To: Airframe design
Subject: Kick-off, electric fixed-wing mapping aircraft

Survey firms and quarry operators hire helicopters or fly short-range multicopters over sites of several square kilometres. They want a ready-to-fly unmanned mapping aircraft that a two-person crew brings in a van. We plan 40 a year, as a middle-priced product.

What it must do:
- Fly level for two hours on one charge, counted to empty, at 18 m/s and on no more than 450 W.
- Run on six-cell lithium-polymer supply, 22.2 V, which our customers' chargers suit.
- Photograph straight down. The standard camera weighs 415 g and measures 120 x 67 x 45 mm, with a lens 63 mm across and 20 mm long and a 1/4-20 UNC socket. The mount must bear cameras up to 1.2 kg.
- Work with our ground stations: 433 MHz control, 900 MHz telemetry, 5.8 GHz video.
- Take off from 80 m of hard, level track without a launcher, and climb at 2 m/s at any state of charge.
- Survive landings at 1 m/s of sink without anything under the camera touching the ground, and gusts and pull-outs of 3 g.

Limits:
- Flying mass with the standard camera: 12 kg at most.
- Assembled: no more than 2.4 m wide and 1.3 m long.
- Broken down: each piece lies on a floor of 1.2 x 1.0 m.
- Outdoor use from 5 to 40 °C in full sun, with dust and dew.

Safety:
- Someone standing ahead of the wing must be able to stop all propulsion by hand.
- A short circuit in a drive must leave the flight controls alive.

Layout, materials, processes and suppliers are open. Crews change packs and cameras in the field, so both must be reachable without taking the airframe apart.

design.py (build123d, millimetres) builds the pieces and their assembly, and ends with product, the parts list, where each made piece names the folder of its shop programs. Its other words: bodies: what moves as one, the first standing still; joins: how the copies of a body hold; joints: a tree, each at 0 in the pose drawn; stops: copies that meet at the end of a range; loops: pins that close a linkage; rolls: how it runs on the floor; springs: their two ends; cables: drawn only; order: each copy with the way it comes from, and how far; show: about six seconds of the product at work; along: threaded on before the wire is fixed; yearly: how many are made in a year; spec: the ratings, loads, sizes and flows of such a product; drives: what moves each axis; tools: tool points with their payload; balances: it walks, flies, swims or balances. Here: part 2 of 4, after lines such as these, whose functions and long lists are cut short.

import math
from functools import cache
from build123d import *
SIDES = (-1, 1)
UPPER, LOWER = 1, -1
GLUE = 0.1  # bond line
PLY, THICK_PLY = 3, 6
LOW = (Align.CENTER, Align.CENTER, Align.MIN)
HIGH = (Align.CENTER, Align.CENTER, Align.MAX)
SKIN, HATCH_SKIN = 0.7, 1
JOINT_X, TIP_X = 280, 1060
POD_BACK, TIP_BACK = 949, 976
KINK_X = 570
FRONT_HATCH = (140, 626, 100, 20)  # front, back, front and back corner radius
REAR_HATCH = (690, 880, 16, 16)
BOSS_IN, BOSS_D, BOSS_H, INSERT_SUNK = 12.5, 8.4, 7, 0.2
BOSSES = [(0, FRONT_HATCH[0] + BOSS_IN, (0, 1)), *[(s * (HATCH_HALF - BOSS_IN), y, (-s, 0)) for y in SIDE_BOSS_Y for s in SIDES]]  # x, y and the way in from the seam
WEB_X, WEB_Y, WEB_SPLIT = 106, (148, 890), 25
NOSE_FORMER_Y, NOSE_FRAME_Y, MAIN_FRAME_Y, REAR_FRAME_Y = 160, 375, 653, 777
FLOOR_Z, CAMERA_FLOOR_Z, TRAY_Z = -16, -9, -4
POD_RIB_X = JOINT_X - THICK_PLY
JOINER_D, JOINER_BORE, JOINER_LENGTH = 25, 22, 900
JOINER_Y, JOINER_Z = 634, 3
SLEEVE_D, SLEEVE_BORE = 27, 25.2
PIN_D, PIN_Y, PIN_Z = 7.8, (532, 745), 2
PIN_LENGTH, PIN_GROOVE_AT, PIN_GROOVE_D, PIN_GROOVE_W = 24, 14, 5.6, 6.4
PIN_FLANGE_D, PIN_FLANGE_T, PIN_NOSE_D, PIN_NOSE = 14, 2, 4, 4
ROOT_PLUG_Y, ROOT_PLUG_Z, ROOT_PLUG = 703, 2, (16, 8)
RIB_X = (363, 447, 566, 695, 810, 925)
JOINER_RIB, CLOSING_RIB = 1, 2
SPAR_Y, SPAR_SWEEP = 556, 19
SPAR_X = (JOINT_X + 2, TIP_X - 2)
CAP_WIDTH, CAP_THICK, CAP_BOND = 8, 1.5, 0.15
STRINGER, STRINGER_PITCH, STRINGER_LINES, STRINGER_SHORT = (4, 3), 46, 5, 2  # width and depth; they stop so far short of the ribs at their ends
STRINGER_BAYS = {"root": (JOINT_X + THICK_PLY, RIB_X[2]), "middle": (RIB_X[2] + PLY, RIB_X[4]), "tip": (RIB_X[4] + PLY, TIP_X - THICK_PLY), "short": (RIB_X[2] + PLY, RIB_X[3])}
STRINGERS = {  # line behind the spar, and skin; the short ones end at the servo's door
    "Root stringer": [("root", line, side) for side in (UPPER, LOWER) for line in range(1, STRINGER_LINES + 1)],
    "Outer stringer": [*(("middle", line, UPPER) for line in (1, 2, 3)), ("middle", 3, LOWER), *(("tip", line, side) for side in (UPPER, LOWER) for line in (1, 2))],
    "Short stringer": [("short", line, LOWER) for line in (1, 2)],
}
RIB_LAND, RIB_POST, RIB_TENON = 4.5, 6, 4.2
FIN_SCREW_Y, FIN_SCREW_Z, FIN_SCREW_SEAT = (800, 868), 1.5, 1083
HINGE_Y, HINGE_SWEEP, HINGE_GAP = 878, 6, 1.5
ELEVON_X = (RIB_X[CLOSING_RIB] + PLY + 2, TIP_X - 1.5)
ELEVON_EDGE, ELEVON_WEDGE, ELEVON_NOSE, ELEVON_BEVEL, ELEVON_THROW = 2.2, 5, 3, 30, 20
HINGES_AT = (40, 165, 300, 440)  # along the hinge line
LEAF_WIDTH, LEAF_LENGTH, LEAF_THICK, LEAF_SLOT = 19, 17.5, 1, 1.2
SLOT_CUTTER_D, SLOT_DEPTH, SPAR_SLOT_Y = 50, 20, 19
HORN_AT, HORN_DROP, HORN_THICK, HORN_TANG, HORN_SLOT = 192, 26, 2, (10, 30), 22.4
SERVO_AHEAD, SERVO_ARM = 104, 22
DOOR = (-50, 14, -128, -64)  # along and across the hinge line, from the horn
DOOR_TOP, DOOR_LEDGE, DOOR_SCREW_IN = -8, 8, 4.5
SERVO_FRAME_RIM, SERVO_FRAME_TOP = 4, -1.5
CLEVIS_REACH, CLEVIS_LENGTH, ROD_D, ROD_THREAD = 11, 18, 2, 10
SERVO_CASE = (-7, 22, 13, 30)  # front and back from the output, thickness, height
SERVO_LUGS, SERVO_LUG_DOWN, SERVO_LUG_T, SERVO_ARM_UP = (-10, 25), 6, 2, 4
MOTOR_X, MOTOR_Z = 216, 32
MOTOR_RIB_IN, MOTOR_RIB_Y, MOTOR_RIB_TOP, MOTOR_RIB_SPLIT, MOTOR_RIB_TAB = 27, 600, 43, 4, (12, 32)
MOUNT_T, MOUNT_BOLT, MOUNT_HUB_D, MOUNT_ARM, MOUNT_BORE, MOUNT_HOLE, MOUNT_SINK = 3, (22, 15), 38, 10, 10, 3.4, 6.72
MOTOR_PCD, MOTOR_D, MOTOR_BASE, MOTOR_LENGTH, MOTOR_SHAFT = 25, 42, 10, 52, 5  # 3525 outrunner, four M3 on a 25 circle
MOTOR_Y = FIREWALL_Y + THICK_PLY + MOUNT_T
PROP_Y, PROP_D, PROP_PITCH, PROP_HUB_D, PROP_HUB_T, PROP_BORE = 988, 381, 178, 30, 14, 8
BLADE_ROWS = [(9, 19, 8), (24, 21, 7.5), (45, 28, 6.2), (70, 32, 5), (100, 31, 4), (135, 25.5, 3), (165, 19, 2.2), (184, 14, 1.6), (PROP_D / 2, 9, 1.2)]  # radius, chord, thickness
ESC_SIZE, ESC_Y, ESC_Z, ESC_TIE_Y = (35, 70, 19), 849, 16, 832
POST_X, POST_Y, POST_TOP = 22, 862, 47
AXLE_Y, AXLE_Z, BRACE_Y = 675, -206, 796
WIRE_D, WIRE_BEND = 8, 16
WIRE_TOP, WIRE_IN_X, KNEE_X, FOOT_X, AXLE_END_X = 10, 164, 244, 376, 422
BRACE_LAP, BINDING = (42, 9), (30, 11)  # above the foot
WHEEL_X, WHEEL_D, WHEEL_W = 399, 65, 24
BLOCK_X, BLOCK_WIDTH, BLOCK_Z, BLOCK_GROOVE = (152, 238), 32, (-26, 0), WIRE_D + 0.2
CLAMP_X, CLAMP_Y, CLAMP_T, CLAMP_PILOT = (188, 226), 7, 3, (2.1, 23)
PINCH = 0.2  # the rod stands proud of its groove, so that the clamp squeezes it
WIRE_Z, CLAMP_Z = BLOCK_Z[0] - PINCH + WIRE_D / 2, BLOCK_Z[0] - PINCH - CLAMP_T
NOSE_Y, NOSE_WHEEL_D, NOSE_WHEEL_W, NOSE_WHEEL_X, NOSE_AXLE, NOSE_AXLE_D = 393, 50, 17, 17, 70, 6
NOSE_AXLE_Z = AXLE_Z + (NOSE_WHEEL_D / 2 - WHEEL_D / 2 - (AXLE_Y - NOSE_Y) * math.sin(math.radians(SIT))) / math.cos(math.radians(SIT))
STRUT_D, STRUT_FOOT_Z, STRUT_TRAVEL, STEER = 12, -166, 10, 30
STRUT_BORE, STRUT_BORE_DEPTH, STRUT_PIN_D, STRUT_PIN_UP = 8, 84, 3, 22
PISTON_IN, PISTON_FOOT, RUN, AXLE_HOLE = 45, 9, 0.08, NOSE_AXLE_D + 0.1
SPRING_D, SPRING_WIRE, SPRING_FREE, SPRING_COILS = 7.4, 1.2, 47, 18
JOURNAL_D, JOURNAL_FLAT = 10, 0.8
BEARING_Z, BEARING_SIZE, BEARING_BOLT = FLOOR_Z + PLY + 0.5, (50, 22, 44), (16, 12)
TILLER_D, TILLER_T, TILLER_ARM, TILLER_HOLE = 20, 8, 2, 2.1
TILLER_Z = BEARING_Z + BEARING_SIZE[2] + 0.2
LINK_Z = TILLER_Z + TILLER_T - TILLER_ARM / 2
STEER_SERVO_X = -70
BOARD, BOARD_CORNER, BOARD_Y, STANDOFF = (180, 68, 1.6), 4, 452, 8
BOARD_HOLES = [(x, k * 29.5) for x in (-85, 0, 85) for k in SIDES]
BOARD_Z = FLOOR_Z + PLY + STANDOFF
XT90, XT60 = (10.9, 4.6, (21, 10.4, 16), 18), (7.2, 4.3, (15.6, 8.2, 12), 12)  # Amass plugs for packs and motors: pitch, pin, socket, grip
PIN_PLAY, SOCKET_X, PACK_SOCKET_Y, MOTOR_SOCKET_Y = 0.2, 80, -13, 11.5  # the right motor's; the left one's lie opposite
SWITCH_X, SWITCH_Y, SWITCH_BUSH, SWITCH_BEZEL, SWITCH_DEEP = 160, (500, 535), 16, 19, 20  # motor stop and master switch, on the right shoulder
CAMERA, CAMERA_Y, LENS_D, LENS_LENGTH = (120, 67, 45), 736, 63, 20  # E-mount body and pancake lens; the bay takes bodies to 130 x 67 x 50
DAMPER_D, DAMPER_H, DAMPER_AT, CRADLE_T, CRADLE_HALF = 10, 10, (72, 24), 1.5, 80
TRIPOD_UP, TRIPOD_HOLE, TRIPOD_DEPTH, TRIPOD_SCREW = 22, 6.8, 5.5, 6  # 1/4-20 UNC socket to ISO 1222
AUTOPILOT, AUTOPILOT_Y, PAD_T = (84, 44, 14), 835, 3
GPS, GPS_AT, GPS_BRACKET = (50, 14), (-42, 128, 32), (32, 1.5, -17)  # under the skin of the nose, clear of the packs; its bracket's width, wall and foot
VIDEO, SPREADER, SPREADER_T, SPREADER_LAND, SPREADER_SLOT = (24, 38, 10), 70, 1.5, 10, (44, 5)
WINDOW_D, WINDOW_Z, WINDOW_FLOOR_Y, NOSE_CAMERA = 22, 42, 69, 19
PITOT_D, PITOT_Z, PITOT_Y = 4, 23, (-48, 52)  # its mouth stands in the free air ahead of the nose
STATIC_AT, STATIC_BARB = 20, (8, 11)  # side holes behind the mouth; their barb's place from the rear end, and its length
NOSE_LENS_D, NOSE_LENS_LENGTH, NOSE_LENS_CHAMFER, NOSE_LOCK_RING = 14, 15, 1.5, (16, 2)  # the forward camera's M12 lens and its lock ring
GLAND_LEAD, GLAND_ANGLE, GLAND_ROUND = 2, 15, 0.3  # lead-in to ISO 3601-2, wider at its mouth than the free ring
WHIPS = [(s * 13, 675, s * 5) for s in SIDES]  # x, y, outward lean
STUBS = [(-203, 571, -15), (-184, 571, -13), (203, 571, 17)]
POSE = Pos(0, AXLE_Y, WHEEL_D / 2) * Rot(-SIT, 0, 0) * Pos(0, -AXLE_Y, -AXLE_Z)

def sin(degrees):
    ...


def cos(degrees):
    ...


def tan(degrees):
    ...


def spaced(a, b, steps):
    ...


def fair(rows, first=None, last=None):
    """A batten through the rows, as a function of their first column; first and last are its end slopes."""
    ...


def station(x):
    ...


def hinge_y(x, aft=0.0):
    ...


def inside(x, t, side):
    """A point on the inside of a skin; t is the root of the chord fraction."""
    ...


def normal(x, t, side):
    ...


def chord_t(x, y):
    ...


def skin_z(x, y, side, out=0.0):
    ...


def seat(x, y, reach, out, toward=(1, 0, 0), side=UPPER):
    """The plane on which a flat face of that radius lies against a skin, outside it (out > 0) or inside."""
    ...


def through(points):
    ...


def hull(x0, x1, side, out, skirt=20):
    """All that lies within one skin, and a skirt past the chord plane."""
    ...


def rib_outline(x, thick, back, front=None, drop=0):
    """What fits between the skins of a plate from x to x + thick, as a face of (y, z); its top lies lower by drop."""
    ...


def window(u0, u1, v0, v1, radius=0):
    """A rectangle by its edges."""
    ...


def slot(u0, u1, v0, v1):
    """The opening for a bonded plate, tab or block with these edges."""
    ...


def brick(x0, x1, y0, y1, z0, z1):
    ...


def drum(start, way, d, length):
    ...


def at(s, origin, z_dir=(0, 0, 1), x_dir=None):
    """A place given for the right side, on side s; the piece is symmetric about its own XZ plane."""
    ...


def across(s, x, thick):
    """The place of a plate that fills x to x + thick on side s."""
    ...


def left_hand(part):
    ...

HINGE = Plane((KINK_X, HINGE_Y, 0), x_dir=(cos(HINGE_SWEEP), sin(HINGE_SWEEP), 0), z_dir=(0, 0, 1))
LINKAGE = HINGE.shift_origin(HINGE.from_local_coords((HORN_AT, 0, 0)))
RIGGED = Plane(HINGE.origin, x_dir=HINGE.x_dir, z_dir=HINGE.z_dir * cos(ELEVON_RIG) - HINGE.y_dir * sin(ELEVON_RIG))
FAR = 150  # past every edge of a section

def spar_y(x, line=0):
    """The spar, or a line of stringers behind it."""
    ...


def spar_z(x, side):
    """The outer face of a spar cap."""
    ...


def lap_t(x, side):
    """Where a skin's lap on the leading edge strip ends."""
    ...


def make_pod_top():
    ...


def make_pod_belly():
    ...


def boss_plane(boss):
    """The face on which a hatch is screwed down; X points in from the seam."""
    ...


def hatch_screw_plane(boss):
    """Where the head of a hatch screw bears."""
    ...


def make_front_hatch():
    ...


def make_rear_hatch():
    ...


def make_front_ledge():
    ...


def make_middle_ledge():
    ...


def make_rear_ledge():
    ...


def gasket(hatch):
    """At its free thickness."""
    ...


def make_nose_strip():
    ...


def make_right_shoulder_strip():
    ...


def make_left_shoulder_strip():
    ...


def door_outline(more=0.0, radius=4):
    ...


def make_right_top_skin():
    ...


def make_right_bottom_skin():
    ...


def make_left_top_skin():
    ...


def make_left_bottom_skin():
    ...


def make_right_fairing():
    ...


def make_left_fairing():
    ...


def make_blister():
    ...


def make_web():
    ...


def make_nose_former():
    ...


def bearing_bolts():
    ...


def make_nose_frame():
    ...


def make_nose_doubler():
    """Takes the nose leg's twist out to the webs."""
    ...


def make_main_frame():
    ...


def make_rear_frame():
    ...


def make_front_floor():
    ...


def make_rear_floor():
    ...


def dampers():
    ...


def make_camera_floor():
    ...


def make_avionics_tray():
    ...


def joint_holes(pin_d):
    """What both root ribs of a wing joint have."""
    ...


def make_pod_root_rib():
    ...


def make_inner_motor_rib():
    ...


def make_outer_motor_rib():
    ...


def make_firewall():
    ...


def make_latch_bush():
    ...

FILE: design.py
def make_wing_pin():
    """Stands in the panel's root rib; z = 0 is the joint."""
    r, groove = PIN_D / 2, PIN_GROOVE_W / 2
    with BuildPart() as part:
        with BuildSketch(Plane.XZ):
            Polygon((0, -THICK_PLY - PIN_FLANGE_T), (PIN_FLANGE_D / 2, -THICK_PLY - PIN_FLANGE_T), (PIN_FLANGE_D / 2, -THICK_PLY), (r, -THICK_PLY),
                    (r, PIN_GROOVE_AT - groove), (PIN_GROOVE_D / 2, PIN_GROOVE_AT - groove), (PIN_GROOVE_D / 2, PIN_GROOVE_AT + groove), (r, PIN_GROOVE_AT + groove),
                    (r, PIN_LENGTH - PIN_NOSE), (PIN_NOSE_D / 2, PIN_LENGTH), (0, PIN_LENGTH), align=None)
        revolve(axis=Axis.Z)
    return part.part


# ---------------------------------------------------------------- panel frame

def crossing(width, thick, sweep):
    """Half the opening in one plate for another of that width that crosses it at a slant."""
    return (width / cos(sweep) + thick * tan(sweep)) / 2


def spar_notches(x, thick):
    y = spar_y(x + thick / 2)
    web, cap = crossing(PLY, thick, SPAR_SWEEP), crossing(CAP_WIDTH + 0.4, thick, SPAR_SWEEP)
    return [slot(y - web, y + web, -FAR, PIN_Z - GLUE), *(slot(y - cap, y + cap, spar_z(x + thick, side) - side * (CAP_THICK + 0.2), side * FAR) for side in SIDES)]


@cache
def stringer_plane(bay, line, side):
    """The middle of a stringer's bonded face: X along it, Z toward the skin."""
    a, b = (Vector(x, spar_y(x, line), skin_z(x, spar_y(x, line), side)) for x in STRINGER_BAYS[bay])
    middle, along = (a + b) / 2, (b - a).normalized()
    out = normal(middle.X, chord_t(middle.X, middle.Y), side)
    plane = Plane(middle, x_dir=along, z_dir=out - along * out.dot(along))
    face = [plane.from_local_coords((u * (b - a).length, k * STRINGER[0] / 2, 0)) for u in spaced(-0.5, 0.5, 8) for k in SIDES]
    return plane.offset(min((skin_z(p.X, p.Y, side) - p.Z) * plane.z_dir.Z for p in face) - GLUE / 2)


def stringer_notches(x):
    half = crossing(STRINGER[0] + 0.6, PLY, SPAR_SWEEP)
    return [slot(y - half, y + half, skin_z(x + PLY, y, side, -STRINGER[1] - 0.4), side * FAR) for places in STRINGERS.values() for bay, line, side in places
            for y in [spar_y(x + PLY / 2, line)] if STRINGER_BAYS[bay][0] < x < STRINGER_BAYS[bay][1]]


def stringer(bay):
    x0, x1 = STRINGER_BAYS[bay]
    with BuildPart() as part:
        Box(round((x1 - x0 - 2 * STRINGER_SHORT) / cos(SPAR_SWEEP)), *STRINGER, align=HIGH)
    return part.part


def make_root_stringer():
    return stringer("root")


def make_outer_stringer():
    return stringer("middle")


def make_short_stringer():
    return stringer("short")


def lightening(x, y0, y1):
    """A window in a rib, if the section is deep enough for one."""
    top, bottom = (round(side * (min(side * skin_z(x + PLY, y, side) for y in (y0 + 4, y1 - 4)) - RIB_LAND)) for side in (UPPER, LOWER))
    return [window(y0, y1, bottom, top, min((top - bottom) / 2 - 0.5, 6))] if top - bottom >= 4 else []


def make_panel_root_rib():
    with BuildPart() as part:
        with BuildSketch(Plane.YZ):
            add(rib_outline(JOINT_X, THICK_PLY, POD_BACK - 22))
            add([*joint_holes(PIN_D), *spar_notches(JOINT_X, THICK_PLY), window(570, 610, -11, 16, 9), window(658, 689, -11, 16, 9)], mode=Mode.SUBTRACT)
        extrude(amount=THICK_PLY)
    return part.part


def hinge_spar_front(x):
    return hinge_y(x, -HINGE_GAP - THICK_PLY)


def rib(k):
    x = RIB_X[k]
    whole = k <= CLOSING_RIB
    front = math.ceil(max(inside(x + PLY, lap_t(x + PLY, side), side).Y for side in SIDES)) + 1  # behind the leading edge strip
    back = station(x)[1] - 22 if whole else hinge_spar_front(x)
    bays = [(spar_y(x + PLY / 2, line) + RIB_POST, spar_y(x + PLY / 2, line + 1) - RIB_POST) for line in range(2 if k <= JOINER_RIB else 0, STRINGER_LINES + 1)]
    with BuildPart() as part:
        with BuildSketch(Plane.YZ):
            add(rib_outline(x, PLY, back, front))
            if not whole:
                add(window(back - 1, back + THICK_PLY - 1, -RIB_TENON / 2, RIB_TENON / 2))
            add([*spar_notches(x, PLY), *stringer_notches(x), *lightening(x, front + 10, spar_y(x) - 9)], mode=Mode.SUBTRACT)
            add([opening for y0, y1 in bays if y1 < hinge_spar_front(x) - RIB_POST for opening in lightening(x, y0, y1)], mode=Mode.SUBTRACT)
            if k <= JOINER_RIB:
                with Locations((JOINER_Y, JOINER_Z)):
                    Circle(SLEEVE_D / 2 + GLUE, mode=Mode.SUBTRACT)
        extrude(amount=PLY)
    return part.part


def make_rib_a():
    return rib(0)


def make_rib_b():
    return rib(1)


def make_rib_c():
    return rib(2)


def make_rib_d():
    return rib(3)


def make_rib_e():
    return rib(4)


def make_rib_f():
    return rib(5)


def make_tip_rib():
    x = TIP_X - THICK_PLY
    with BuildPart() as part:
        with BuildSketch(Plane.YZ):
            add(rib_outline(x, THICK_PLY, hinge_spar_front(x)))
            add(spar_notches(x, THICK_PLY), mode=Mode.SUBTRACT)
            with Locations(*[(y, FIN_SCREW_Z) for y in FIN_SCREW_Y]):
                Circle(2.6, mode=Mode.SUBTRACT)  # M4 tee nuts
        extrude(amount=THICK_PLY)
    return part.part


def along_spar(x):
    return (x - JOINT_X) / cos(SPAR_SWEEP)


def make_spar_web():
    half = crossing(PLY, PLY, SPAR_SWEEP)
    ends = [(along_spar(JOINT_X), along_spar(JOINT_X + THICK_PLY) + PLY / 2 * tan(SPAR_SWEEP)), (along_spar(TIP_X - THICK_PLY) - PLY / 2 * tan(SPAR_SWEEP), along_spar(TIP_X))]
    with BuildPart() as part:
        with BuildSketch(Plane.XZ):
            top, bottom = ([Vector(along_spar(x), spar_z(x, side) - side * (CAP_THICK + GLUE)) for x in spaced(*SPAR_X, 8)] for side in (UPPER, LOWER))
            add(Face(Wire([through(top), Edge.make_line(top[-1], bottom[-1]), through(bottom), Edge.make_line(bottom[0], top[0])])))
            add([slot(u0, u1, PIN_Z + GLUE, FAR) for u0, u1 in [*ends, *((along_spar(x + PLY / 2) - half, along_spar(x + PLY / 2) + half) for x in RIB_X)]], mode=Mode.SUBTRACT)
        extrude(amount=PLY / 2, both=True)
    return part.part


def cap_line(side):
    return [Vector(x, spar_y(x), spar_z(x, side)) for x in spaced(*SPAR_X, 8)]


def cap_plane(side):
    """At a cap's root: X toward its tip, Z toward the skin."""
    line = cap_line(side)
    along, middle = (line[-1] - line[0]).normalized(), line[len(line) // 2]
    out = normal(middle.X, chord_t(middle.X, middle.Y), side)
    return Plane(line[0], x_dir=along, z_dir=out - along * out.dot(along))


def spar_cap(side):
    """A straight strip, sprung to the line of its skin."""
    face = [Vector(p.X, p.Z) for p in map(cap_plane(side).to_local_coords, cap_line(side))]
    under = [p - Vector(0, CAP_THICK) for p in face]
    with BuildPart() as part:
        with BuildSketch(Plane.XZ):
            add(Face(Wire([through(face), Edge.make_line(face[-1], under[-1]), through(under), Edge.make_line(under[0], face[0])])))
        extrude(amount=CAP_WIDTH / 2, both=True)
    return part.part


@cache
def hinge_spar_blank():
    """Along the hinge line, about its own middle."""
    def along(x, aft):
        return (x - KINK_X + aft * sin(HINGE_SWEEP)) / cos(HINGE_SWEEP)

    u0, u1 = along(RIB_X[CLOSING_RIB] + PLY, -HINGE_GAP), along(TIP_X - GLUE, -HINGE_GAP - THICK_PLY)
    places = [(u, HINGE.from_local_coords((u, -HINGE_GAP, 0))) for u in spaced(u0, u1, 6)]
    top, bottom = ([Vector(u, skin_z(p.X, p.Y, side, -GLUE / 2)) for u, p in places] for side in (UPPER, LOWER))
    with BuildPart() as part:
        with BuildSketch(Plane.XZ):
            add(Face(Wire([through(top), Edge.make_line(top[-1], bottom[-1]), through(bottom), Edge.make_line(bottom[0], top[0])])))
            for x in RIB_X[CLOSING_RIB + 1:]:
                u = along(x + PLY / 2, -HINGE_GAP - THICK_PLY / 2)
                add(slot(u - RIB_TENON / 2, u + RIB_TENON / 2, -RIB_TENON / 2, RIB_TENON / 2), mode=Mode.SUBTRACT)
        extrude(amount=THICK_PLY / 2, both=True)
    return part.part


def make_hinge_spar():
    with BuildPart() as part:
        add(hinge_spar_blank())
        with Locations(*[(u, SPAR_SLOT_Y) for u in HINGES_AT]):
            Cylinder(SLOT_CUTTER_D / 2, LEAF_SLOT, mode=Mode.SUBTRACT)
    return part.part


def make_joiner_stop():
    with BuildPart() as part:
        Cylinder(SLEEVE_D / 2 + 1.5, PLY, align=LOW)
    return part.part


# ---------------------------------------------------------------- elevons and their linkage

def elevon_corners():
    """Its plan in the hinge line's frame: nose at the root and tip, trailing edge at the tip and root."""
    nose = [(x, hinge_y(x, HINGE_GAP)) for x in ELEVON_X]
    tail = [(x, station(x)[1] + SKIN) for x in ELEVON_X[::-1]]
    return [HINGE.to_local_coords(Vector(p)) for p in nose + tail]


def elevon_edge():
    """A frame on the trailing edge: X along it, Y aft."""
    _, _, tip, root = elevon_corners()
    return Plane(root, x_dir=tip - root, z_dir=(0, 0, 1))


def make_elevon():
    edge, slot_y = elevon_edge(), SLOT_DEPTH - SLOT_CUTTER_D / 2
    with BuildPart() as part:
        with BuildSketch():
            Polygon(*[(p.X, p.Y) for p in elevon_corners()], align=None)
        extrude(amount=12, both=True)
        with BuildSketch(Plane(edge.origin, x_dir=edge.y_dir, z_dir=edge.x_dir)):
            Polygon((1, ELEVON_EDGE / 2 - tan(ELEVON_WEDGE)), (-100, ELEVON_EDGE / 2 + 100 * tan(ELEVON_WEDGE)),
                    (-100, -ELEVON_EDGE / 2 - 100 * tan(ELEVON_WEDGE)), (1, -ELEVON_EDGE / 2 + tan(ELEVON_WEDGE)), align=None)
        extrude(amount=600, both=True, mode=Mode.INTERSECT)
        with BuildSketch(Plane.YZ):
            Polygon((HINGE_GAP, ELEVON_NOSE / 2), (HINGE_GAP - 1, 15), (HINGE_GAP + (15 - ELEVON_NOSE / 2) * tan(ELEVON_BEVEL), 15), align=None)
            mirror(about=Plane.XZ)
        extrude(amount=600, both=True, mode=Mode.SUBTRACT)
        with Locations(*[(u, slot_y) for u in HINGES_AT]):
            Cylinder(SLOT_CUTTER_D / 2, LEAF_SLOT, mode=Mode.SUBTRACT)
        with BuildSketch():
            with Locations((HORN_AT, sum(HORN_TANG) / 2)):
                SlotOverall(HORN_SLOT, HORN_THICK + 2 * GLUE, rotation=90)
        extrude(amount=12, both=True, mode=Mode.SUBTRACT)
    return part.part


def make_elevon_horn():
    """X runs aft from the hinge line."""
    front, back = HORN_TANG
    with BuildPart() as part:
        with BuildSketch(Plane.XZ) as sketch:
            Polygon((front, 5), (front, -9), (-4.5, -HORN_DROP + 1), (0, -HORN_DROP - 5), (back, -9), (back, 5), align=None)
            fillet(sketch.vertices().sort_by(Axis.Y)[:2], 3)
            with Locations((0, -HORN_DROP)):
                Circle(1.1, mode=Mode.SUBTRACT)
        extrude(amount=HORN_THICK / 2, both=True)
    return part.part


def door_screws():
    """x and y in the aircraft's frame, and the z at which the head bears."""
    x0, x1, y0, y1 = DOOR
    places = [LINKAGE.from_local_coords((x, y, 0)) for y in (y0 + DOOR_SCREW_IN, y1 - DOOR_SCREW_IN) for x in (x0 + DOOR_SCREW_IN, x1 - DOOR_SCREW_IN)]
    return [Vector(p.X, p.Y, round(skin_z(p.X, p.Y, LOWER, SKIN) + 0.3, 1)) for p in places]


def servo_bay(out):
    return hull(RIB_X[3] - 20, RIB_X[4] + 20, LOWER, out)


@cache
def make_right_servo_door():
    lug = -SERVO_ARM_UP - SERVO_LUG_DOWN - SERVO_LUG_T
    front, back, thick, height = SERVO_CASE
    with BuildPart() as part:
        with BuildSketch(LINKAGE.offset(DOOR_TOP)):
            add(door_outline())
        extrude(amount=-10)
        add(servo_bay(SKIN), mode=Mode.INTERSECT)
        with BuildSketch(LINKAGE.offset(DOOR_TOP)):
            add([window(lug - 9, lug, y - SERVO_AHEAD - 2.8 - 2 * (y < 0), y - SERVO_AHEAD + 2.8 + 2 * (y > 0)) for y in SERVO_LUGS])
        extrude(amount=5 - DOOR_TOP)
        with BuildSketch(LINKAGE.offset(DOOR_TOP)):
            add(window(-SERVO_ARM_UP - height, -SERVO_ARM_UP - 2, front - SERVO_AHEAD, back - SERVO_AHEAD))
        extrude(amount=-thick / 2 - GLUE - DOOR_TOP)
        with BuildSketch(LINKAGE):
            add(window(-2, 2, -SERVO_AHEAD - 11.5, -SERVO_AHEAD + 11.5, 1.5))
        extrude(amount=-20, mode=Mode.SUBTRACT)
        for y in SERVO_LUGS:
            add(drum(LINKAGE.from_local_coords((lug, y - SERVO_AHEAD, 0)), -LINKAGE.x_dir, 1.8, 9), mode=Mode.SUBTRACT)
        for p in door_screws():
            add([drum(p, (0, 0, 1), 2.6, 6), drum(p, (0, 0, -1), 4.8, 2)], mode=Mode.SUBTRACT)
    return part.part


@cache
def make_right_servo_frame():
    with BuildPart() as part:
        with BuildSketch(LINKAGE.offset(DOOR_TOP + 2)):
            add(door_outline(SERVO_FRAME_RIM, 8))
            add(door_outline(-DOOR_LEDGE, 2), mode=Mode.SUBTRACT)
        extrude(amount=-12)
        add(servo_bay(-GLUE), mode=Mode.INTERSECT)
        with BuildSketch(LINKAGE.offset(DOOR_TOP)):
            add(door_outline(0.3, 4.3))
        extrude(amount=-12, mode=Mode.SUBTRACT)
        for p in door_screws():
            add(drum((p.X, p.Y, DOOR_TOP), (0, 0, 1), 6, SERVO_FRAME_TOP - DOOR_TOP))
            add(drum((p.X, p.Y, DOOR_TOP), (0, 0, 1), 1.8, 10), mode=Mode.SUBTRACT)
    return part.part


def make_left_servo_door():
    return left_hand(make_right_servo_door())


def make_left_servo_frame():
    return left_hand(make_right_servo_frame())


ARM_PIN, HORN_PIN = LINKAGE.from_local_coords((0, -SERVO_AHEAD, -SERVO_ARM)), LINKAGE.origin - RIGGED.z_dir * HORN_DROP
STEER_PINS = [Vector(x, NOSE_Y + SERVO_ARM, LINK_Z) for x in (STEER_SERVO_X, 0)]
ELEVON_ROD, STEERING_ROD = round((HORN_PIN - ARM_PIN).length) - 2 * CLEVIS_REACH - 2, -STEER_SERVO_X - 2 * CLEVIS_REACH - 2


def rod(d, length, bore=0):
    """A rod or tube along z, about its middle."""
    with BuildPart() as part:
        Cylinder(d / 2, length)
        if bore:
            Hole(bore / 2)
    return part.part


def make_elevon_pushrod():
    return rod(ROD_D, ELEVON_ROD)


def make_steering_pushrod():
    return rod(ROD_D, STEERING_ROD)


# ---------------------------------------------------------------- undercarriage

KNEE, FOOT = Vector(KNEE_X, 0, WIRE_Z), Vector(FOOT_X, 0, AXLE_Z)
UP_LEG = (KNEE - FOOT).normalized()
LEG_PATH = [Vector(WIRE_IN_X, 0, WIRE_TOP), Vector(WIRE_IN_X, 0, WIRE_Z), KNEE, FOOT, Vector(AXLE_END_X, 0, AXLE_Z)]
BRACE_PATH = [*(p + Vector(0, BRACE_Y - AXLE_Y, 0) for p in LEG_PATH[:3]), *(FOOT + UP_LEG * d + Vector(0, WIRE_D + 0.05, 0) for d in BRACE_LAP)]


def wire(points):
    with BuildPart() as part:
        with BuildLine() as path:
            FilletPolyline(*points, radius=WIRE_BEND)
        with BuildSketch(Plane(points[0], z_dir=points[1] - points[0])):
            Circle(WIRE_D / 2)
        sweep(path=path.wire())
    return part.part


def make_main_leg():
    return wire(LEG_PATH)


def make_right_leg_brace():
    return wire(BRACE_PATH)


def make_left_leg_brace():
    return left_hand(wire(BRACE_PATH))


def make_leg_binding():
    with BuildPart() as part:
        with BuildSketch():
            SlotCenterToCenter(WIRE_D + 0.05, WIRE_D + 1.7)
            SlotCenterToCenter(WIRE_D + 0.05, WIRE_D + 0.1, mode=Mode.SUBTRACT)
        extrude(amount=BINDING[0] - BINDING[1])
    return part.part


def clamp_screws():
    return [(x, k * CLAMP_Y) for x in CLAMP_X for k in SIDES]


def make_gear_block():
    with BuildPart() as part:
        add(brick(*BLOCK_X, -BLOCK_WIDTH / 2, BLOCK_WIDTH / 2, *BLOCK_Z))
        with BuildSketch(Plane.XY.offset(BLOCK_Z[0])):
            add(window(WIRE_IN_X, BLOCK_X[1], -BLOCK_GROOVE / 2, BLOCK_GROOVE / 2))
        extrude(amount=WIRE_D - PINCH, mode=Mode.SUBTRACT)
        with BuildSketch(Plane.XY.offset(BLOCK_Z[0])):
            with Locations((WIRE_IN_X + WIRE_BEND / 2, 0)):
                SlotCenterToCenter(WIRE_BEND, BLOCK_GROOVE)
        extrude(amount=FAR, mode=Mode.SUBTRACT)
        for x, y in clamp_screws():
            add(drum((x, y, BLOCK_Z[0]), (0, 0, 1), *CLAMP_PILOT), mode=Mode.SUBTRACT)
    return part.part


def make_leg_clamp():
    with BuildPart() as part:
        with BuildSketch():
            add(window(CLAMP_X[0] - 8, CLAMP_X[1] + 8, -CLAMP_Y - 6, CLAMP_Y + 6, 4))
            with Locations(*clamp_screws()):
                Circle(1.7, mode=Mode.SUBTRACT)
        extrude(amount=CLAMP_T)
    return part.part


STRUT_SHOULDER, STRUT_LENGTH = BEARING_Z - STRUT_FOOT_Z, round(TILLER_Z + TILLER_T - STRUT_FOOT_Z + 0.5)
PISTON_SHOULDER = STRUT_FOOT_Z - STRUT_TRAVEL - NOSE_AXLE_Z
PISTON_TOP = PISTON_SHOULDER + STRUT_TRAVEL + PISTON_IN
PISTON_PIN = PISTON_SHOULDER + STRUT_TRAVEL + STRUT_PIN_UP
STRUT_SLOT, STRUT_SLOT_AT, STRUT_SLOT_RUN = STRUT_PIN_D + 0.1, STRUT_PIN_UP + STRUT_TRAVEL / 2 + 0.3, STRUT_TRAVEL + 0.5


def make_nose_strut():
    """z = 0 is its lower end."""
    with BuildPart() as part:
        Cylinder(STRUT_D / 2, STRUT_SHOULDER, align=LOW)
        Cylinder((JOURNAL_D - RUN) / 2, STRUT_LENGTH, align=LOW)
        Cylinder(STRUT_BORE / 2, STRUT_BORE_DEPTH, align=LOW, mode=Mode.SUBTRACT)
        ends = part.edges().filter_by(GeomType.CIRCLE).group_by(Axis.Z)
        chamfer(ends[0] + ends[-1], 0.5)
        with BuildSketch(Plane.YZ):
            with Locations((0, STRUT_SLOT_AT)):
                SlotCenterToCenter(STRUT_SLOT_RUN, STRUT_SLOT, rotation=90)
        extrude(amount=STRUT_D, both=True, mode=Mode.SUBTRACT)
        add(brick(JOURNAL_D / 2 - JOURNAL_FLAT, STRUT_D, -STRUT_D, STRUT_D, STRUT_LENGTH - TILLER_T, STRUT_LENGTH), mode=Mode.SUBTRACT)
    return part.part


def make_nose_piston():
    """z = 0 is the axle."""
    with BuildPart() as part:
        with Locations((0, 0, -PISTON_FOOT)):
            Cylinder(STRUT_D / 2, PISTON_FOOT + PISTON_SHOULDER, align=LOW)
        Cylinder((STRUT_BORE - RUN) / 2, PISTON_TOP, align=LOW)
        ends = part.edges().filter_by(GeomType.CIRCLE).group_by(Axis.Z)
        chamfer(ends[0] + ends[-1], 0.5)
        with BuildSketch(Plane.YZ):
            Circle(AXLE_HOLE / 2)
            with Locations((0, PISTON_PIN)):
                Circle(STRUT_PIN_D / 2)
        extrude(amount=STRUT_D, both=True, mode=Mode.SUBTRACT)
        Cylinder(2, PISTON_FOOT, align=HIGH, mode=Mode.SUBTRACT)  # M4
    return part.part


def make_nose_spring():
    with BuildPart() as part:
        Cylinder(SPRING_D / 2, STRUT_BORE_DEPTH - PISTON_IN, align=LOW)
        Hole(SPRING_D / 2 - SPRING_WIRE)
    return part.part


def make_bearing_block():
    """The bore is its z axis; -y is the face on the frame."""
    width, depth, height = BEARING_SIZE
    face = NOSE_FRAME_Y + THICK_PLY - NOSE_Y
    with BuildPart() as part:
        add(brick(-width / 2, width / 2, face, face + depth, 0, height))
        Hole(JOURNAL_D / 2)
        chamfer(part.edges().filter_by(GeomType.CIRCLE), 0.5)
        for x, z in bearing_bolts():
            add(drum((x, face, z - BEARING_Z), (0, 1, 0), 4.5, depth), mode=Mode.SUBTRACT)
    return part.part


def make_steering_arm():
    with BuildPart() as part:
        with BuildSketch(Plane.XY.offset(TILLER_T)) as sketch:
            Circle(TILLER_D / 2)
            SlotCenterPoint((0, SERVO_ARM / 2), (0, SERVO_ARM), 6)
            fillet([v for v in sketch.vertices() if 0 < v.Y < TILLER_D / 2], 4)
        extrude(amount=-TILLER_ARM)
        Cylinder(TILLER_D / 2, TILLER_T, align=LOW)
        Hole(JOURNAL_D / 2)
        with Locations((0, SERVO_ARM)):
            Hole(TILLER_HOLE / 2)
        add(drum((0, 0, TILLER_T / 2), (1, 0, 0), 4, TILLER_D), mode=Mode.SUBTRACT)  # M4
    return part.part


def make_servo_bracket():
    """In the steering servo's own frame."""
    top, face = -SERVO_LUG_DOWN - SERVO_LUG_T, NOSE_FRAME_Y + THICK_PLY - NOSE_Y
    with BuildPart() as part:
        add(brick(SERVO_LUGS[0] - 6, SERVO_LUGS[1] + 6, face, 6, top - 12, top))
        add(brick(SERVO_LUGS[0] - 6, SERVO_LUGS[1] + 6, face, face + 3, top - 24, top))
        add(brick(SERVO_CASE[0] - 0.3, SERVO_CASE[1] + 0.3, -SERVO_CASE[2] / 2 - 0.3, 10, top - 20, 0), mode=Mode.SUBTRACT)
        with Locations(*[(x, 0, top) for x in SERVO_LUGS]):
            Hole(0.9, 12)
    return part.part


# ---------------------------------------------------------------- camera mount and supply board

CRADLE_BACK, CRADLE_LUG, CRADLE_BEND, CRADLE_RELIEF = CAMERA[1] / 2, (40, TRIPOD_UP + 9), 1.5, (20, 8)

def cradle_plate(back):
    """The flat part of the cradle, with its lug's root ending at back; the lug straddles the lens."""
    half = CRADLE_LUG[0]
    with BuildSketch(mode=Mode.PRIVATE) as sketch:
        add(window(-CRADLE_HALF, CRADLE_HALF, -CRADLE_BACK - 2, CRADLE_BACK + 2, 6))
        add([window(s * half, s * (half + 3), CRADLE_BACK - 5, FAR, 1) for s in SIDES], mode=Mode.SUBTRACT)
        add(window(-half, half, CRADLE_BACK - CRADLE_BEND, FAR), mode=Mode.SUBTRACT)
        add(window(-half, half, CRADLE_BACK - CRADLE_BEND - 1, back))
        Circle(LENS_D / 2 + 0.5, mode=Mode.SUBTRACT)
        add([window(s * 48, s * 74, -15, 15, 6) for s in SIDES], mode=Mode.SUBTRACT)
        with Locations(*[(x, y - CAMERA_Y) for x, y in dampers()]):
            Circle(1.7, mode=Mode.SUBTRACT)
    return sketch.sketch


def make_camera_cradle():
    (half, high), centre = CRADLE_LUG, (CRADLE_BACK - CRADLE_BEND, CRADLE_T + CRADLE_BEND)
    with BuildPart() as part:
        extrude(cradle_plate(centre[0]), CRADLE_T)
        with BuildSketch(Plane.YZ):
            with Locations(centre):
                Circle(CRADLE_BEND + CRADLE_T)
                Circle(CRADLE_BEND, mode=Mode.SUBTRACT)
            add(window(centre[0], FAR, -FAR, centre[1]), mode=Mode.INTERSECT)
            add(window(CRADLE_BACK, CRADLE_BACK + CRADLE_T, centre[1], high))
        extrude(amount=half, both=True)
        add(brick(-CRADLE_RELIEF[0], CRADLE_RELIEF[0], 0, FAR, 0, CRADLE_RELIEF[1]), mode=Mode.SUBTRACT)
        add(drum((0, CRADLE_BACK, CRADLE_T + TRIPOD_UP), (0, 1, 0), TRIPOD_HOLE, CRADLE_T), mode=Mode.SUBTRACT)
    return part.part


PACK_SOCKETS, MOTOR_SOCKETS = ([(s * SOCKET_X, s * y) for s in SIDES] for y in (PACK_SOCKET_Y, MOTOR_SOCKET_Y))
BOARD_PLUGS = {"autopilot": (14, 27), "video": (-13.5, 27), "servo rail": (18, -8.5), "stop": (-13, -29), "master": (18, -27)}


def make_power_board():
    with BuildPart() as part:
        with BuildSketch():
            RectangleRounded(*BOARD[:2], BOARD_CORNER)
            with Locations(*BOARD_HOLES):
                Circle(1.6, mode=Mode.SUBTRACT)
            for places, (pitch, pin, *_) in ((PACK_SOCKETS, XT90), (MOTOR_SOCKETS, XT60)):
                with Locations(*[(x, y + k * pitch / 2) for x, y in places for k in SIDES]):
                    Circle((pin + PIN_PLAY) / 2, mode=Mode.SUBTRACT)
        extrude(amount=BOARD[2])
    return part.part


def make_receiver_bracket():
    """Bonded to the front of the nose former."""
    (x, y, top), (width, wall, foot) = GPS_AT, GPS_BRACKET
    with BuildPart() as part:
        with BuildSketch(Plane.YZ.offset(x - width / 2)):
            add([window(y - width / 2, NOSE_FORMER_Y, top - wall, top), window(NOSE_FORMER_Y - wall, NOSE_FORMER_Y, foot, top)])
        extrude(amount=width)
        with BuildSketch(Plane.YZ.offset(x)):
            Polygon((y - width / 2, top - wall), (NOSE_FORMER_Y - wall, foot), (NOSE_FORMER_Y - wall, top - wall), align=None)
        extrude(amount=wall / 2, both=True)
    return part.part


def make_heat_spreader():
    """Lies over the nose bay's air inlet, under the video transmitter."""
    with BuildPart() as part:
        with BuildSketch():
            RectangleRounded(SPREADER, SPREADER, 5)
            with Locations(*[(s * (VIDEO[0] / 2 + SPREADER_SLOT[1]), 0) for s in SIDES]):
                SlotOverall(*SPREADER_SLOT, rotation=90, mode=Mode.SUBTRACT)
        extrude(amount=SPREADER_T)
    return part.part


def make_autopilot_pad():
    with BuildPart() as part:
        with BuildSketch():
            RectangleRounded(AUTOPILOT[0] - 4, AUTOPILOT[1] - 4, 4)
            RectangleRounded(AUTOPILOT[0] - 28, AUTOPILOT[1] - 26, 4, mode=Mode.SUBTRACT)
        extrude(amount=PAD_T)
    return part.part


# ---------------------------------------------------------------- bought units

def blade_section(radius, chord, thick):
    angle = min(math.degrees(math.atan(PROP_PITCH / (2 * math.pi * radius))), 16 + radius / 3)
    plane = Plane((radius, 0, 0), x_dir=(0, -cos(angle), sin(angle)), z_dir=(1, 0, 0))
    belly = 0.5 - min(radius / 170, 0.35)
    points = [plane.from_local_coords((chord * (t * t - 0.42), thick * (2.6 * t * (1 - t * t) * (0.5 + (0.5 - belly) * t * (2 - abs(t)))) + 0.25 * t ** 3)) for t in spaced(-1, 1, 14)]
    return Wire([through(points), Edge.make_line(points[-1], points[0])])


@cache
def make_right_propeller():
    """Blades along X; it pushes toward -Z when it turns right-handed about Z."""
    lines = fair(BLADE_ROWS)
    blade = Solid.make_loft([blade_section(r, *lines(r)) for r in spaced(BLADE_ROWS[0][0], PROP_D / 2 - 0.1, 18)])
    with BuildPart() as part:
        Cylinder(PROP_HUB_D / 2, PROP_HUB_T, rotation=(0, 0, 90))
        with PolarLocations(0, 2):
            add(blade)
        Hole(PROP_BORE / 2 + 0.05)
    return part.part


def make_left_propeller():
    return left_hand(make_right_propeller())


PROP_SEAT = PROP_Y - PROP_HUB_T / 2 - MOTOR_Y
LEAD_UP = 21.5


def make_motor_stator():
    with BuildPart() as part:
        Cylinder(MOTOR_D / 2, MOTOR_BASE, align=LOW)
        chamfer(part.edges().filter_by(GeomType.CIRCLE).sort_by(Axis.Z)[0], 2)
        add(brick(-7.5, 7.5, 15, LEAD_UP + 3, 0, 7))
        Cylinder(7, 45, align=LOW)
        with BuildSketch(Plane.XY.offset(MOTOR_BASE + 6)):  # 35 x 25 stack of twelve wound teeth
            Circle(17.5)
            with PolarLocations(15, 12):
                Rectangle(7, 1.6, mode=Mode.SUBTRACT)
        extrude(amount=25)
        Hole(MOTOR_SHAFT / 2 + 0.02)
        with PolarLocations(MOTOR_PCD / 2, 4, 45):
            Cylinder(1.5, 7, align=LOW, mode=Mode.SUBTRACT)
    return part.part


def make_motor_rotor():
    with BuildPart() as part:
        with BuildSketch(Plane.XZ):
            Polygon((0, -2), (MOTOR_SHAFT / 2, -2), (MOTOR_SHAFT / 2, 45.2), (18, 45.2), (18, MOTOR_BASE + 0.5), (MOTOR_D / 2, MOTOR_BASE + 0.5), (MOTOR_D / 2, MOTOR_LENGTH - 5),
                    (14, MOTOR_LENGTH), (8, MOTOR_LENGTH), (8, PROP_SEAT - 5), (12, PROP_SEAT - 3), (12, PROP_SEAT), (PROP_BORE / 2, PROP_SEAT),
                    (PROP_BORE / 2, PROP_SEAT + 28), (0, PROP_SEAT + 28), align=None)
        revolve(axis=Axis.Z)
        with Locations((0, 0, 45)), PolarLocations(13.5, 6):
            Cylinder(3.8, 8, align=LOW, mode=Mode.SUBTRACT)
    return part.part


def case(size, radius=2):
    """A unit's housing, standing on z = 0."""
    with BuildPart() as part:
        Box(*size, align=LOW)
        fillet(part.edges().filter_by(Axis.Z) + part.edges().group_by(Axis.Z)[-1], radius)
    return part.part


def make_motor_controller():
    with BuildPart() as part:
        add(case(ESC_SIZE))
        with Locations((0, 0, ESC_SIZE[2])), GridLocations(4.5, 0, 6, 1):
            Box(2, ESC_SIZE[1] - 16, 4, align=HIGH, mode=Mode.SUBTRACT)
    return part.part


def band(length, low, high, thick, width):
    """A strap drawn tight round a section; its width lies along x."""
    with BuildPart() as part:
        with BuildSketch(Plane.YZ):
            add(window(-length / 2 - thick, length / 2 + thick, low - thick, high + thick, thick))
            add(window(-length / 2, length / 2, low, high), mode=Mode.SUBTRACT)
        extrude(amount=width / 2, both=True)
    return part.part


def make_servo_case():
    front, back, thick, height = SERVO_CASE
    with BuildPart() as part:
        add(brick(front, back, -thick / 2, thick / 2, -height, -3))
        add(brick(SERVO_LUGS[0] - 3, SERVO_LUGS[1] + 3, -6, 6, -SERVO_LUG_DOWN - SERVO_LUG_T, -SERVO_LUG_DOWN))
        Cylinder(thick / 2 - 0.3, 3, align=HIGH)
        with Locations((8, 0, -1)):
            Cylinder(3.5, 2, align=HIGH)
        Hole(2.52, 4)
        with Locations(*[(x, 0, 0) for x in SERVO_LUGS]):
            Hole(1.2)
    return part.part


def make_servo_arm():
    with BuildPart() as part:
        with BuildSketch(Plane.XY.offset(SERVO_ARM_UP)):
            Circle(4.5)
            SlotCenterPoint((SERVO_ARM / 2, 0), (SERVO_ARM, 0), 6)
            with Locations((SERVO_ARM, 0)):
                Circle(1.05, mode=Mode.SUBTRACT)
        extrude(amount=1, both=True)
        add(drum((0, 0, -4), (0, 0, 1), 5, SERVO_ARM_UP + 6))
    return part.part


CLEVIS_CHEEK, CLEVIS_GAP = 2.9, 1.15


def make_clevis():
    """The pin is its z axis, the rod runs along +x."""
    with BuildPart() as part:
        with BuildSketch():
            SlotCenterPoint((3.5, 0), (7, 0), 5)
        extrude(amount=CLEVIS_CHEEK, both=True)
        add(drum((7.5, 0, 0), (1, 0, 0), 4.6, CLEVIS_LENGTH - 7.5))
        add(brick(-3, 7, -3, 3, -CLEVIS_GAP, CLEVIS_GAP), mode=Mode.SUBTRACT)
        add([drum((0, 0, 0), (0, 0, 1), 2.1, 4), drum((0, 0, 0), (0, 0, -1), 2, 4), drum((9, 0, 0), (1, 0, 0), ROD_D, CLEVIS_LENGTH)], mode=Mode.SUBTRACT)
    return part.part


def hinge_leaf(way):
    """The fixed (-1) or moving (1) leaf; the pin is its x axis."""
    knuckles = [(-3, 3)] if way > 0 else [(-LEAF_WIDTH / 2, -3.1), (3.1, LEAF_WIDTH / 2)]
    with BuildPart() as part:
        add(brick(-LEAF_WIDTH / 2, LEAF_WIDTH / 2, *sorted((way * 1.45, way * LEAF_LENGTH)), -LEAF_THICK / 2, LEAF_THICK / 2))
        for a, b in knuckles:
            add([drum((a, 0, 0), (1, 0, 0), 2.6, b - a), brick(a, b, *sorted((0, way * 2)), -LEAF_THICK / 2, LEAF_THICK / 2)])
        add(drum((-LEAF_WIDTH / 2, 0, 0), (1, 0, 0), 1.2 if way > 0 else 1.28, LEAF_WIDTH), mode=Mode.ADD if way > 0 else Mode.SUBTRACT)
    return part.part


HUB_PROUD = 0.7


def wheel_hub(d, width, axle):
    rim, half = d / 2 - 12, width / 2
    with BuildPart() as part:
        with BuildSketch(Plane.XZ):
            Polygon((axle / 2 + 0.05, 0), (rim, 0), (rim, half - 2.5), (rim - 2, half - 2.5), (rim - 3, half - 5), (axle / 2 + 4, half - 5), (axle / 2 + 3, half + HUB_PROUD), (axle / 2 + 0.05, half + HUB_PROUD), align=None)
            mirror(about=Plane.XZ)
        revolve(axis=Axis.Z)
        if rim > 16:
            with PolarLocations(12.7, 6):
                Hole(3.2)
    return part.part


def tyre(d, width):
    with BuildPart() as part:
        with BuildSketch(Plane.XZ) as section:
            add(window(d / 2 - 12, d / 2, -width / 2, width / 2))
            fillet(section.vertices().group_by(Axis.X)[-1], width / 2 - 3)
            fillet(section.vertices().group_by(Axis.X)[0], 2.4)
        revolve(axis=Axis.Z)
    return part.part


def collar(axle):  # DIN 705 A
    with BuildPart() as part:
        Cylinder(axle, 8)
        Hole(axle / 2 + 0.02)
        add(drum((0, 0, 0), (1, 0, 0), 4, axle + 1), mode=Mode.SUBTRACT)
    return part.part


def make_mapping_camera():
    """It looks down; z = 0 is its front face."""
    with BuildPart() as part:
        Box(*CAMERA, align=LOW)
        fillet(part.edges(), 4)
        Cylinder(LENS_D / 2, LENS_LENGTH, align=HIGH)
        with Locations((0, 0, -LENS_LENGTH)):
            Cylinder(LENS_D / 2 - 6, 2, align=LOW, mode=Mode.SUBTRACT)
        add(drum((0, CRADLE_BACK, TRIPOD_UP), (0, -1, 0), 6.35, TRIPOD_DEPTH), mode=Mode.SUBTRACT)
    return part.part


def make_nose_camera():
    """It looks toward -y; y = 0 is its front face."""
    half = NOSE_CAMERA / 2
    with BuildPart() as part:
        add(brick(-half, half, 0, NOSE_CAMERA, -half, half))
        add(drum((0, 0, 0), (0, -1, 0), NOSE_LENS_D, NOSE_LENS_LENGTH))
        chamfer(part.edges().filter_by(GeomType.CIRCLE).sort_by(Axis.Y)[0], NOSE_LENS_CHAMFER * tan(GLAND_ANGLE), NOSE_LENS_CHAMFER, reference=part.faces().sort_by(Axis.Y)[0])
        add(drum((0, 0, 0), (0, -1, 0), *NOSE_LOCK_RING))
        add([drum((s * half, 9, 0), (-s, 0, 0), 2, 4) for s in SIDES], mode=Mode.SUBTRACT)
    return part.part


def antenna(length, bend, d):
    """z = 0 bears on the skin; the rod leans toward +x from a knuckle."""
    with BuildPart() as part:
        Cylinder(4, 7, align=LOW)
        Cylinder(3, 6, align=HIGH)
        with Locations((0, 0, 8)):
            Sphere(3.8)
            with Locations(Rot(0, bend, 0)):
                Cone(d / 2, d / 2 - 0.6, length - 8, align=LOW)
    return part.part


@cache
def antenna_planes(x, y, lean):
    """Where the antenna and its nut bear."""
    toward = (sin(lean), 0, cos(lean))
    return seat(x, y, 4, SKIN + 0.02, toward), seat(x, y, 5.5, -0.02, toward)


def amass_socket(kind):
    pitch, pin, (length, width, height), _ = kind
    with BuildPart() as part:
        with BuildSketch():
            RectangleRounded(length, width, 3)
        extrude(amount=height)
        with BuildSketch(Plane.XY.offset(4)):
            RectangleRounded(length - 2.4, width - 2.4, 2)
        extrude(amount=height, mode=Mode.SUBTRACT)
        with Locations(*[(k * pitch / 2, 0, -BOARD[2] - 1) for k in SIDES]):
            Cylinder(pin / 2, height, align=LOW)
    return part.part


def amass_plug(kind):
    pitch, pin, (length, width, height), grip = kind
    with BuildPart() as part:
        with BuildSketch(Plane.XY.offset(height)):
            RectangleRounded(length, width, 3)
        extrude(amount=grip)
        with BuildSketch(Plane.XY.offset(height)):
            RectangleRounded(length - 2.6, width - 2.6, 2)
            with Locations(*[(k * pitch / 2, 0) for k in SIDES]):
                Circle(pin / 2, mode=Mode.SUBTRACT)
        extrude(amount=4.5 - height)
    return part.part


def make_rocker_switch():
    """z = 0 bears on the skin."""
    with BuildPart() as part:
        Cylinder(SWITCH_BEZEL / 2, 2, align=LOW)
        chamfer(part.edges().filter_by(GeomType.CIRCLE).sort_by(Axis.Z)[-1], 1)
        Cylinder(SWITCH_BUSH / 2, SWITCH_DEEP - 6, align=HIGH)
        Box(7, 5, SWITCH_DEEP, align=HIGH)
        with BuildSketch(Plane.XZ):
            Polygon((-6, 2), (6, 2), (6, 4.5), (0, 3), (-6, 2.6), align=None)
        extrude(amount=4.5, both=True)
    return part.part


def switch_planes(y):
    """Where a switch and its nut bear."""
    return seat(SWITCH_X, y, SWITCH_BEZEL / 2, SKIN + 0.02, (0, 1, 0)), seat(SWITCH_X, y, SWITCH_BEZEL / 2 + 1.5, -0.02, (0, 1, 0))


BARB_ROOT, BARB_WAY = Vector(0, PITOT_Y[1] - STATIC_BARB[0], PITOT_Z), Vector(0, 1, -1).normalized()


def make_pitot_tube():
    mouth, length = Vector(0, PITOT_Y[0], PITOT_Z), PITOT_Y[1] - PITOT_Y[0]
    with BuildPart() as part:
        add(drum(mouth, (0, 1, 0), PITOT_D, length))
        fillet(part.edges().filter_by(GeomType.CIRCLE).sort_by(Axis.Y)[0], 1)
        add(drum(BARB_ROOT, BARB_WAY, 2.5, STATIC_BARB[1]))
        add([drum(mouth, (0, 1, 0), 1.5, length), drum(BARB_ROOT + BARB_WAY * 4, BARB_WAY, 1.2, STATIC_BARB[1])], mode=Mode.SUBTRACT)
        add([drum(mouth + Vector(s * PITOT_D / 2, STATIC_AT, 0), (-s, 0, 0), 0.8, 0.8) for s in SIDES], mode=Mode.SUBTRACT)
    return part.part


def o_ring(bore, cord):
    with BuildPart() as part:
        Torus((bore + cord) / 2, cord / 2)
    return part.part


def root_connector(pins):
    """One half of the wing root's servo connector; z = 0 is the joint."""
    with BuildPart() as part:
        Box(*ROOT_PLUG, 12, align=HIGH)
        with GridLocations(4, 0, 3, 1):
            if pins:
                Cylinder(0.75, 5, align=LOW)
            else:
                Hole(0.78, 6)
    return part.part


# ---------------------------------------------------------------- standard parts

def screw(d, length, head_d, head_h, kind="cap"):
    """z = 0 bears on the work; kind is cap, button, pan or sunk."""
    r, rim, tip = d / 2, head_d / 2, {"pan": (0.8 * d, 0.1 * d)}.get(kind, (0.12 * d, 0.38 * d))
    head = {"cap": [(r, 0), (rim, 0), (rim, 0.9 * head_h), (0.9 * rim, head_h), (0, head_h)],
            "button": [(r, 0), (rim, 0), (rim, 0.15 * head_h), (0.85 * rim, 0.5 * head_h), (0.45 * rim, head_h), (0, head_h)],
            "pan": [(r, 0), (rim, 0), (rim, 0.55 * head_h), (0.66 * rim, head_h), (0, head_h)],
            "sunk": [(r, -head_h), (rim, 0), (0, 0)]}[kind]
    with BuildPart() as part:
        with BuildSketch(Plane.XZ):
            Polygon((0, -length), (tip[1], -length), (r, tip[0] - length), *head, align=None)
        revolve(axis=Axis.Z)
        with BuildSketch(Plane.XY.offset(head[-1][1])):
            if kind == "pan":
                Rectangle(0.9 * d, 0.2 * d)
                Rectangle(0.2 * d, 0.9 * d)
            else:
                RegularPolygon((0.42 if kind == "cap" else 0.33) * d, 6, major_radius=False)
        extrude(amount=-0.55 * head_h, mode=Mode.SUBTRACT)
    return part.part


def set_screw(d, length):
    with BuildPart() as part:
        Cylinder(d / 2, length, align=HIGH)
        chamfer(part.edges().sort_by(Axis.Z)[0], 0.12 * d)
        with BuildSketch():
            RegularPolygon(d / 4, 6, major_radius=False)
        extrude(amount=-0.39 * length, mode=Mode.SUBTRACT)
    return part.part


def nut(d, flats, height, collar=0):
    with BuildPart() as part:
        with BuildSketch():
            RegularPolygon(flats / 2, 6, major_radius=False)
        extrude(amount=height)
        if collar:
            Cylinder(0.47 * flats, height + collar, align=LOW)
        Hole(d / 2)
    return part.part


def ring(bore, d, thick):
    with BuildPart() as part:
        Cylinder(d / 2, thick, align=LOW)
        if bore:
            Hole(bore / 2)
    return part.part


def make_insert():
    with BuildPart() as part:
        Cylinder(2, 4, align=HIGH)
        Hole(1.5)
    return part.part


def make_tee_nut():
    with BuildPart() as part:
        Cylinder(7, 1, align=HIGH)
        Cylinder(2.6, THICK_PLY - 0.5, align=LOW)
        Hole(2)
    return part.part


# ---------------------------------------------------------------- places

PLY_FRONT = {name: Pos(0, y + thick, 0) for name, y, thick in (
    ("former", NOSE_FORMER_Y, PLY), ("nose", NOSE_FRAME_Y, THICK_PLY), ("main", MAIN_FRAME_Y, THICK_PLY), ("rear", REAR_FRAME_Y, PLY))}
FLOOR_TOP = FLOOR_Z + PLY
AFT, FORE, UP, DOWN, OUT, IN = (0, 1, 0), (0, -1, 0), (0, 0, 1), (0, 0, -1), (1, 0, 0), (-1, 0, 0)
SERVO_AT = LINKAGE.from_local_coords((-SERVO_ARM_UP, -SERVO_AHEAD, 0))
STEER_SERVO_AT = Vector(STEER_SERVO_X, NOSE_Y, LINK_Z - SERVO_ARM_UP)
ELEVON_LINK = (HORN_PIN - ARM_PIN).normalized()
COLLAR_X = (WHEEL_X + WHEEL_W / 2 + HUB_PROUD + 4.3, NOSE_WHEEL_X + NOSE_WHEEL_W / 2 + HUB_PROUD + 4.3)
WAVE_T = 0.5  # DIN 137 M4, pressed flat
AXLES = [(AXLE_Y, AXLE_Z), (NOSE_Y, NOSE_AXLE_Z)]
LEG_WASHER_X = WHEEL_X - WHEEL_W / 2 - HUB_PROUD - 1.8


def on_hinge(s, along=0.0, plane=RIGGED):
    """A frame on the hinge line on side s, for pieces that are the same from above and below."""
    return at(s, plane.from_local_coords((along, 0, 0)), plane.z_dir * s, plane.x_dir)


def sided(s, plane):
    return at(s, plane.origin, plane.z_dir, plane.x_dir)


def stringer_places(name):
    return [sided(s, stringer_plane(*place)) for s in SIDES for place in STRINGERS[name]]


def motor_place(s, aft=0.0):
    return Location(Plane((s * MOTOR_X, MOTOR_Y + aft, MOTOR_Z), x_dir=IN, z_dir=AFT))


def link_ends():
    """Side, pin, the way of the rod and the pin's axis for each clevis."""
    return [*((s, pin, ELEVON_LINK * way, HINGE.x_dir) for s in SIDES for pin, way in ((ARM_PIN, 1), (HORN_PIN, -1))),
            *((1, pin, Vector(way, 0, 0), Vector(UP)) for pin, way in zip(STEER_PINS, (1, -1)))]


def servo_places():
    return [*(at(s, SERVO_AT, HINGE.x_dir, HINGE.y_dir) for s in SIDES), Pos(STEER_SERVO_AT)]


def posed(places, part):
    return [POSE * Location(place) * part for place in places]


if __name__ == "__main__":
    button_m3x6, tapping_screw, set_screw_m4 = screw(3, 6, 5.7, 1.65, "button"), screw(2.2, 9.5, 4.2, 1.8, "pan"), set_screw(4, 4)
    fin_seats = [at(s, (FIN_SCREW_SEAT, y, FIN_SCREW_Z), OUT) for s in SIDES for y in FIN_SCREW_Y]
    bearing_seats = [at(1, (x, NOSE_FRAME_Y + THICK_PLY + BEARING_SIZE[1], z), AFT) for x, z in bearing_bolts()]
    board_top = Pos(0, BOARD_Y, BOARD_Z + BOARD[2])
    pack_sockets, motor_sockets = ([board_top * Pos(*p) * Rot(0, 0, 90) for p in places] for places in (PACK_SOCKETS, MOTOR_SOCKETS))
    switches = [switch_planes(y) for y in SWITCH_Y]
    posts = [(s * MOTOR_X + k * POST_X, POST_Y) for s in SIDES for k in SIDES]
    whips, stubs = ([antenna_planes(*place) for place in places] for places in (WHIPS, STUBS))
    assembly = Compound(children=[
        POSE * make_pod_top(),  # Pod top-1
        POSE * make_pod_belly(),  # Pod belly-1
        POSE * make_front_hatch(),  # Front hatch-1
        POSE * make_rear_hatch(),  # Rear hatch-1
        POSE * make_front_ledge(),  # Front ledge-1
        POSE * make_middle_ledge(),  # Middle ledge-1
        POSE * make_rear_ledge(),  # Rear ledge-1
        POSE * gasket(FRONT_HATCH),  # Front gasket-1
        POSE * gasket(REAR_HATCH),  # Rear gasket-1
        *posed([boss_plane(boss).offset(-INSERT_SUNK) for boss in BOSSES] + [Pos(*p, POST_TOP) for p in posts], make_insert()),  # Insert
        *posed(map(hatch_screw_plane, BOSSES), button_m3x6),  # Hatch screw, nylon patch
        POSE * make_nose_strip(),  # Nose strip-1
        POSE * make_left_shoulder_strip(),  # Left shoulder strip-1
        POSE * make_right_shoulder_strip(),  # Right shoulder strip-1
        POSE * make_blister(),  # Blister-1
        POSE * make_left_fairing(),  # Left fairing-1
        POSE * make_right_fairing(),  # Right fairing-1
        *posed([Pos(*p, POST_TOP + 2) for p in posts], button_m3x6),  # Fairing screw, nylon patch
        *posed([across(s, WEB_X, PLY) for s in SIDES], make_web()),  # Web
        POSE * PLY_FRONT["former"] * make_nose_former(),  # Nose former-1
        POSE * PLY_FRONT["nose"] * make_nose_frame(),  # Nose frame-1
        POSE * Pos(0, NOSE_FRAME_Y, 0) * make_nose_doubler(),  # Nose doubler-1
        POSE * PLY_FRONT["main"] * make_main_frame(),  # Main frame-1
        POSE * PLY_FRONT["rear"] * make_rear_frame(),  # Rear frame-1
        POSE * Pos(0, 0, FLOOR_Z) * make_front_floor(),  # Front floor-1
        POSE * Pos(0, 0, FLOOR_Z) * make_rear_floor(),  # Rear floor-1
        POSE * Pos(0, 0, CAMERA_FLOOR_Z) * make_camera_floor(),  # Camera floor-1
        POSE * Pos(0, 0, TRAY_Z) * make_avionics_tray(),  # Avionics tray-1
        *posed([across(s, MOTOR_X - MOTOR_RIB_IN - PLY, PLY) for s in SIDES], make_inner_motor_rib()),  # Inner motor rib
        *posed([across(s, MOTOR_X + MOTOR_RIB_IN, PLY) for s in SIDES], make_outer_motor_rib()),  # Outer motor rib
        *posed([across(s, POD_RIB_X, THICK_PLY) for s in SIDES], make_pod_root_rib()),  # Pod root rib
        *posed([motor_place(s, -MOUNT_T - THICK_PLY) for s in SIDES], make_firewall()),  # Firewall
        POSE * at(1, (0, JOINER_Y, JOINER_Z), OUT) * rod(SLEEVE_D, 2 * JOINT_X - 1, SLEEVE_BORE),  # Pod sleeve-1
        POSE * at(1, (0, JOINER_Y, JOINER_Z), OUT) * rod(JOINER_D, JOINER_LENGTH, JOINER_BORE),  # Joiner-1
        *posed([at(s, (POD_RIB_X, y, PIN_Z), OUT, DOWN) for s in SIDES for y in PIN_Y], make_latch_bush()),  # Latch bush
        *posed([at(s, (JOINT_X - PIN_GROOVE_AT, y, PIN_Z - PIN_GROOVE_D / 2 - 8), DOWN) for s in SIDES for y in PIN_Y], set_screw(5, 8)),  # Wing screw, nylon patch
        *posed([at(s, (JOINT_X, ROOT_PLUG_Y, ROOT_PLUG_Z), OUT, AFT) for s in SIDES], root_connector(False)),  # Root socket

        POSE * make_left_top_skin(),  # Left top skin-1
        POSE * make_right_top_skin(),  # Right top skin-1
        POSE * make_left_bottom_skin(),  # Left bottom skin-1
        POSE * make_right_bottom_skin(),  # Right bottom skin-1
        *posed([across(s, JOINT_X, THICK_PLY) for s in SIDES], make_panel_root_rib()),  # Panel root rib
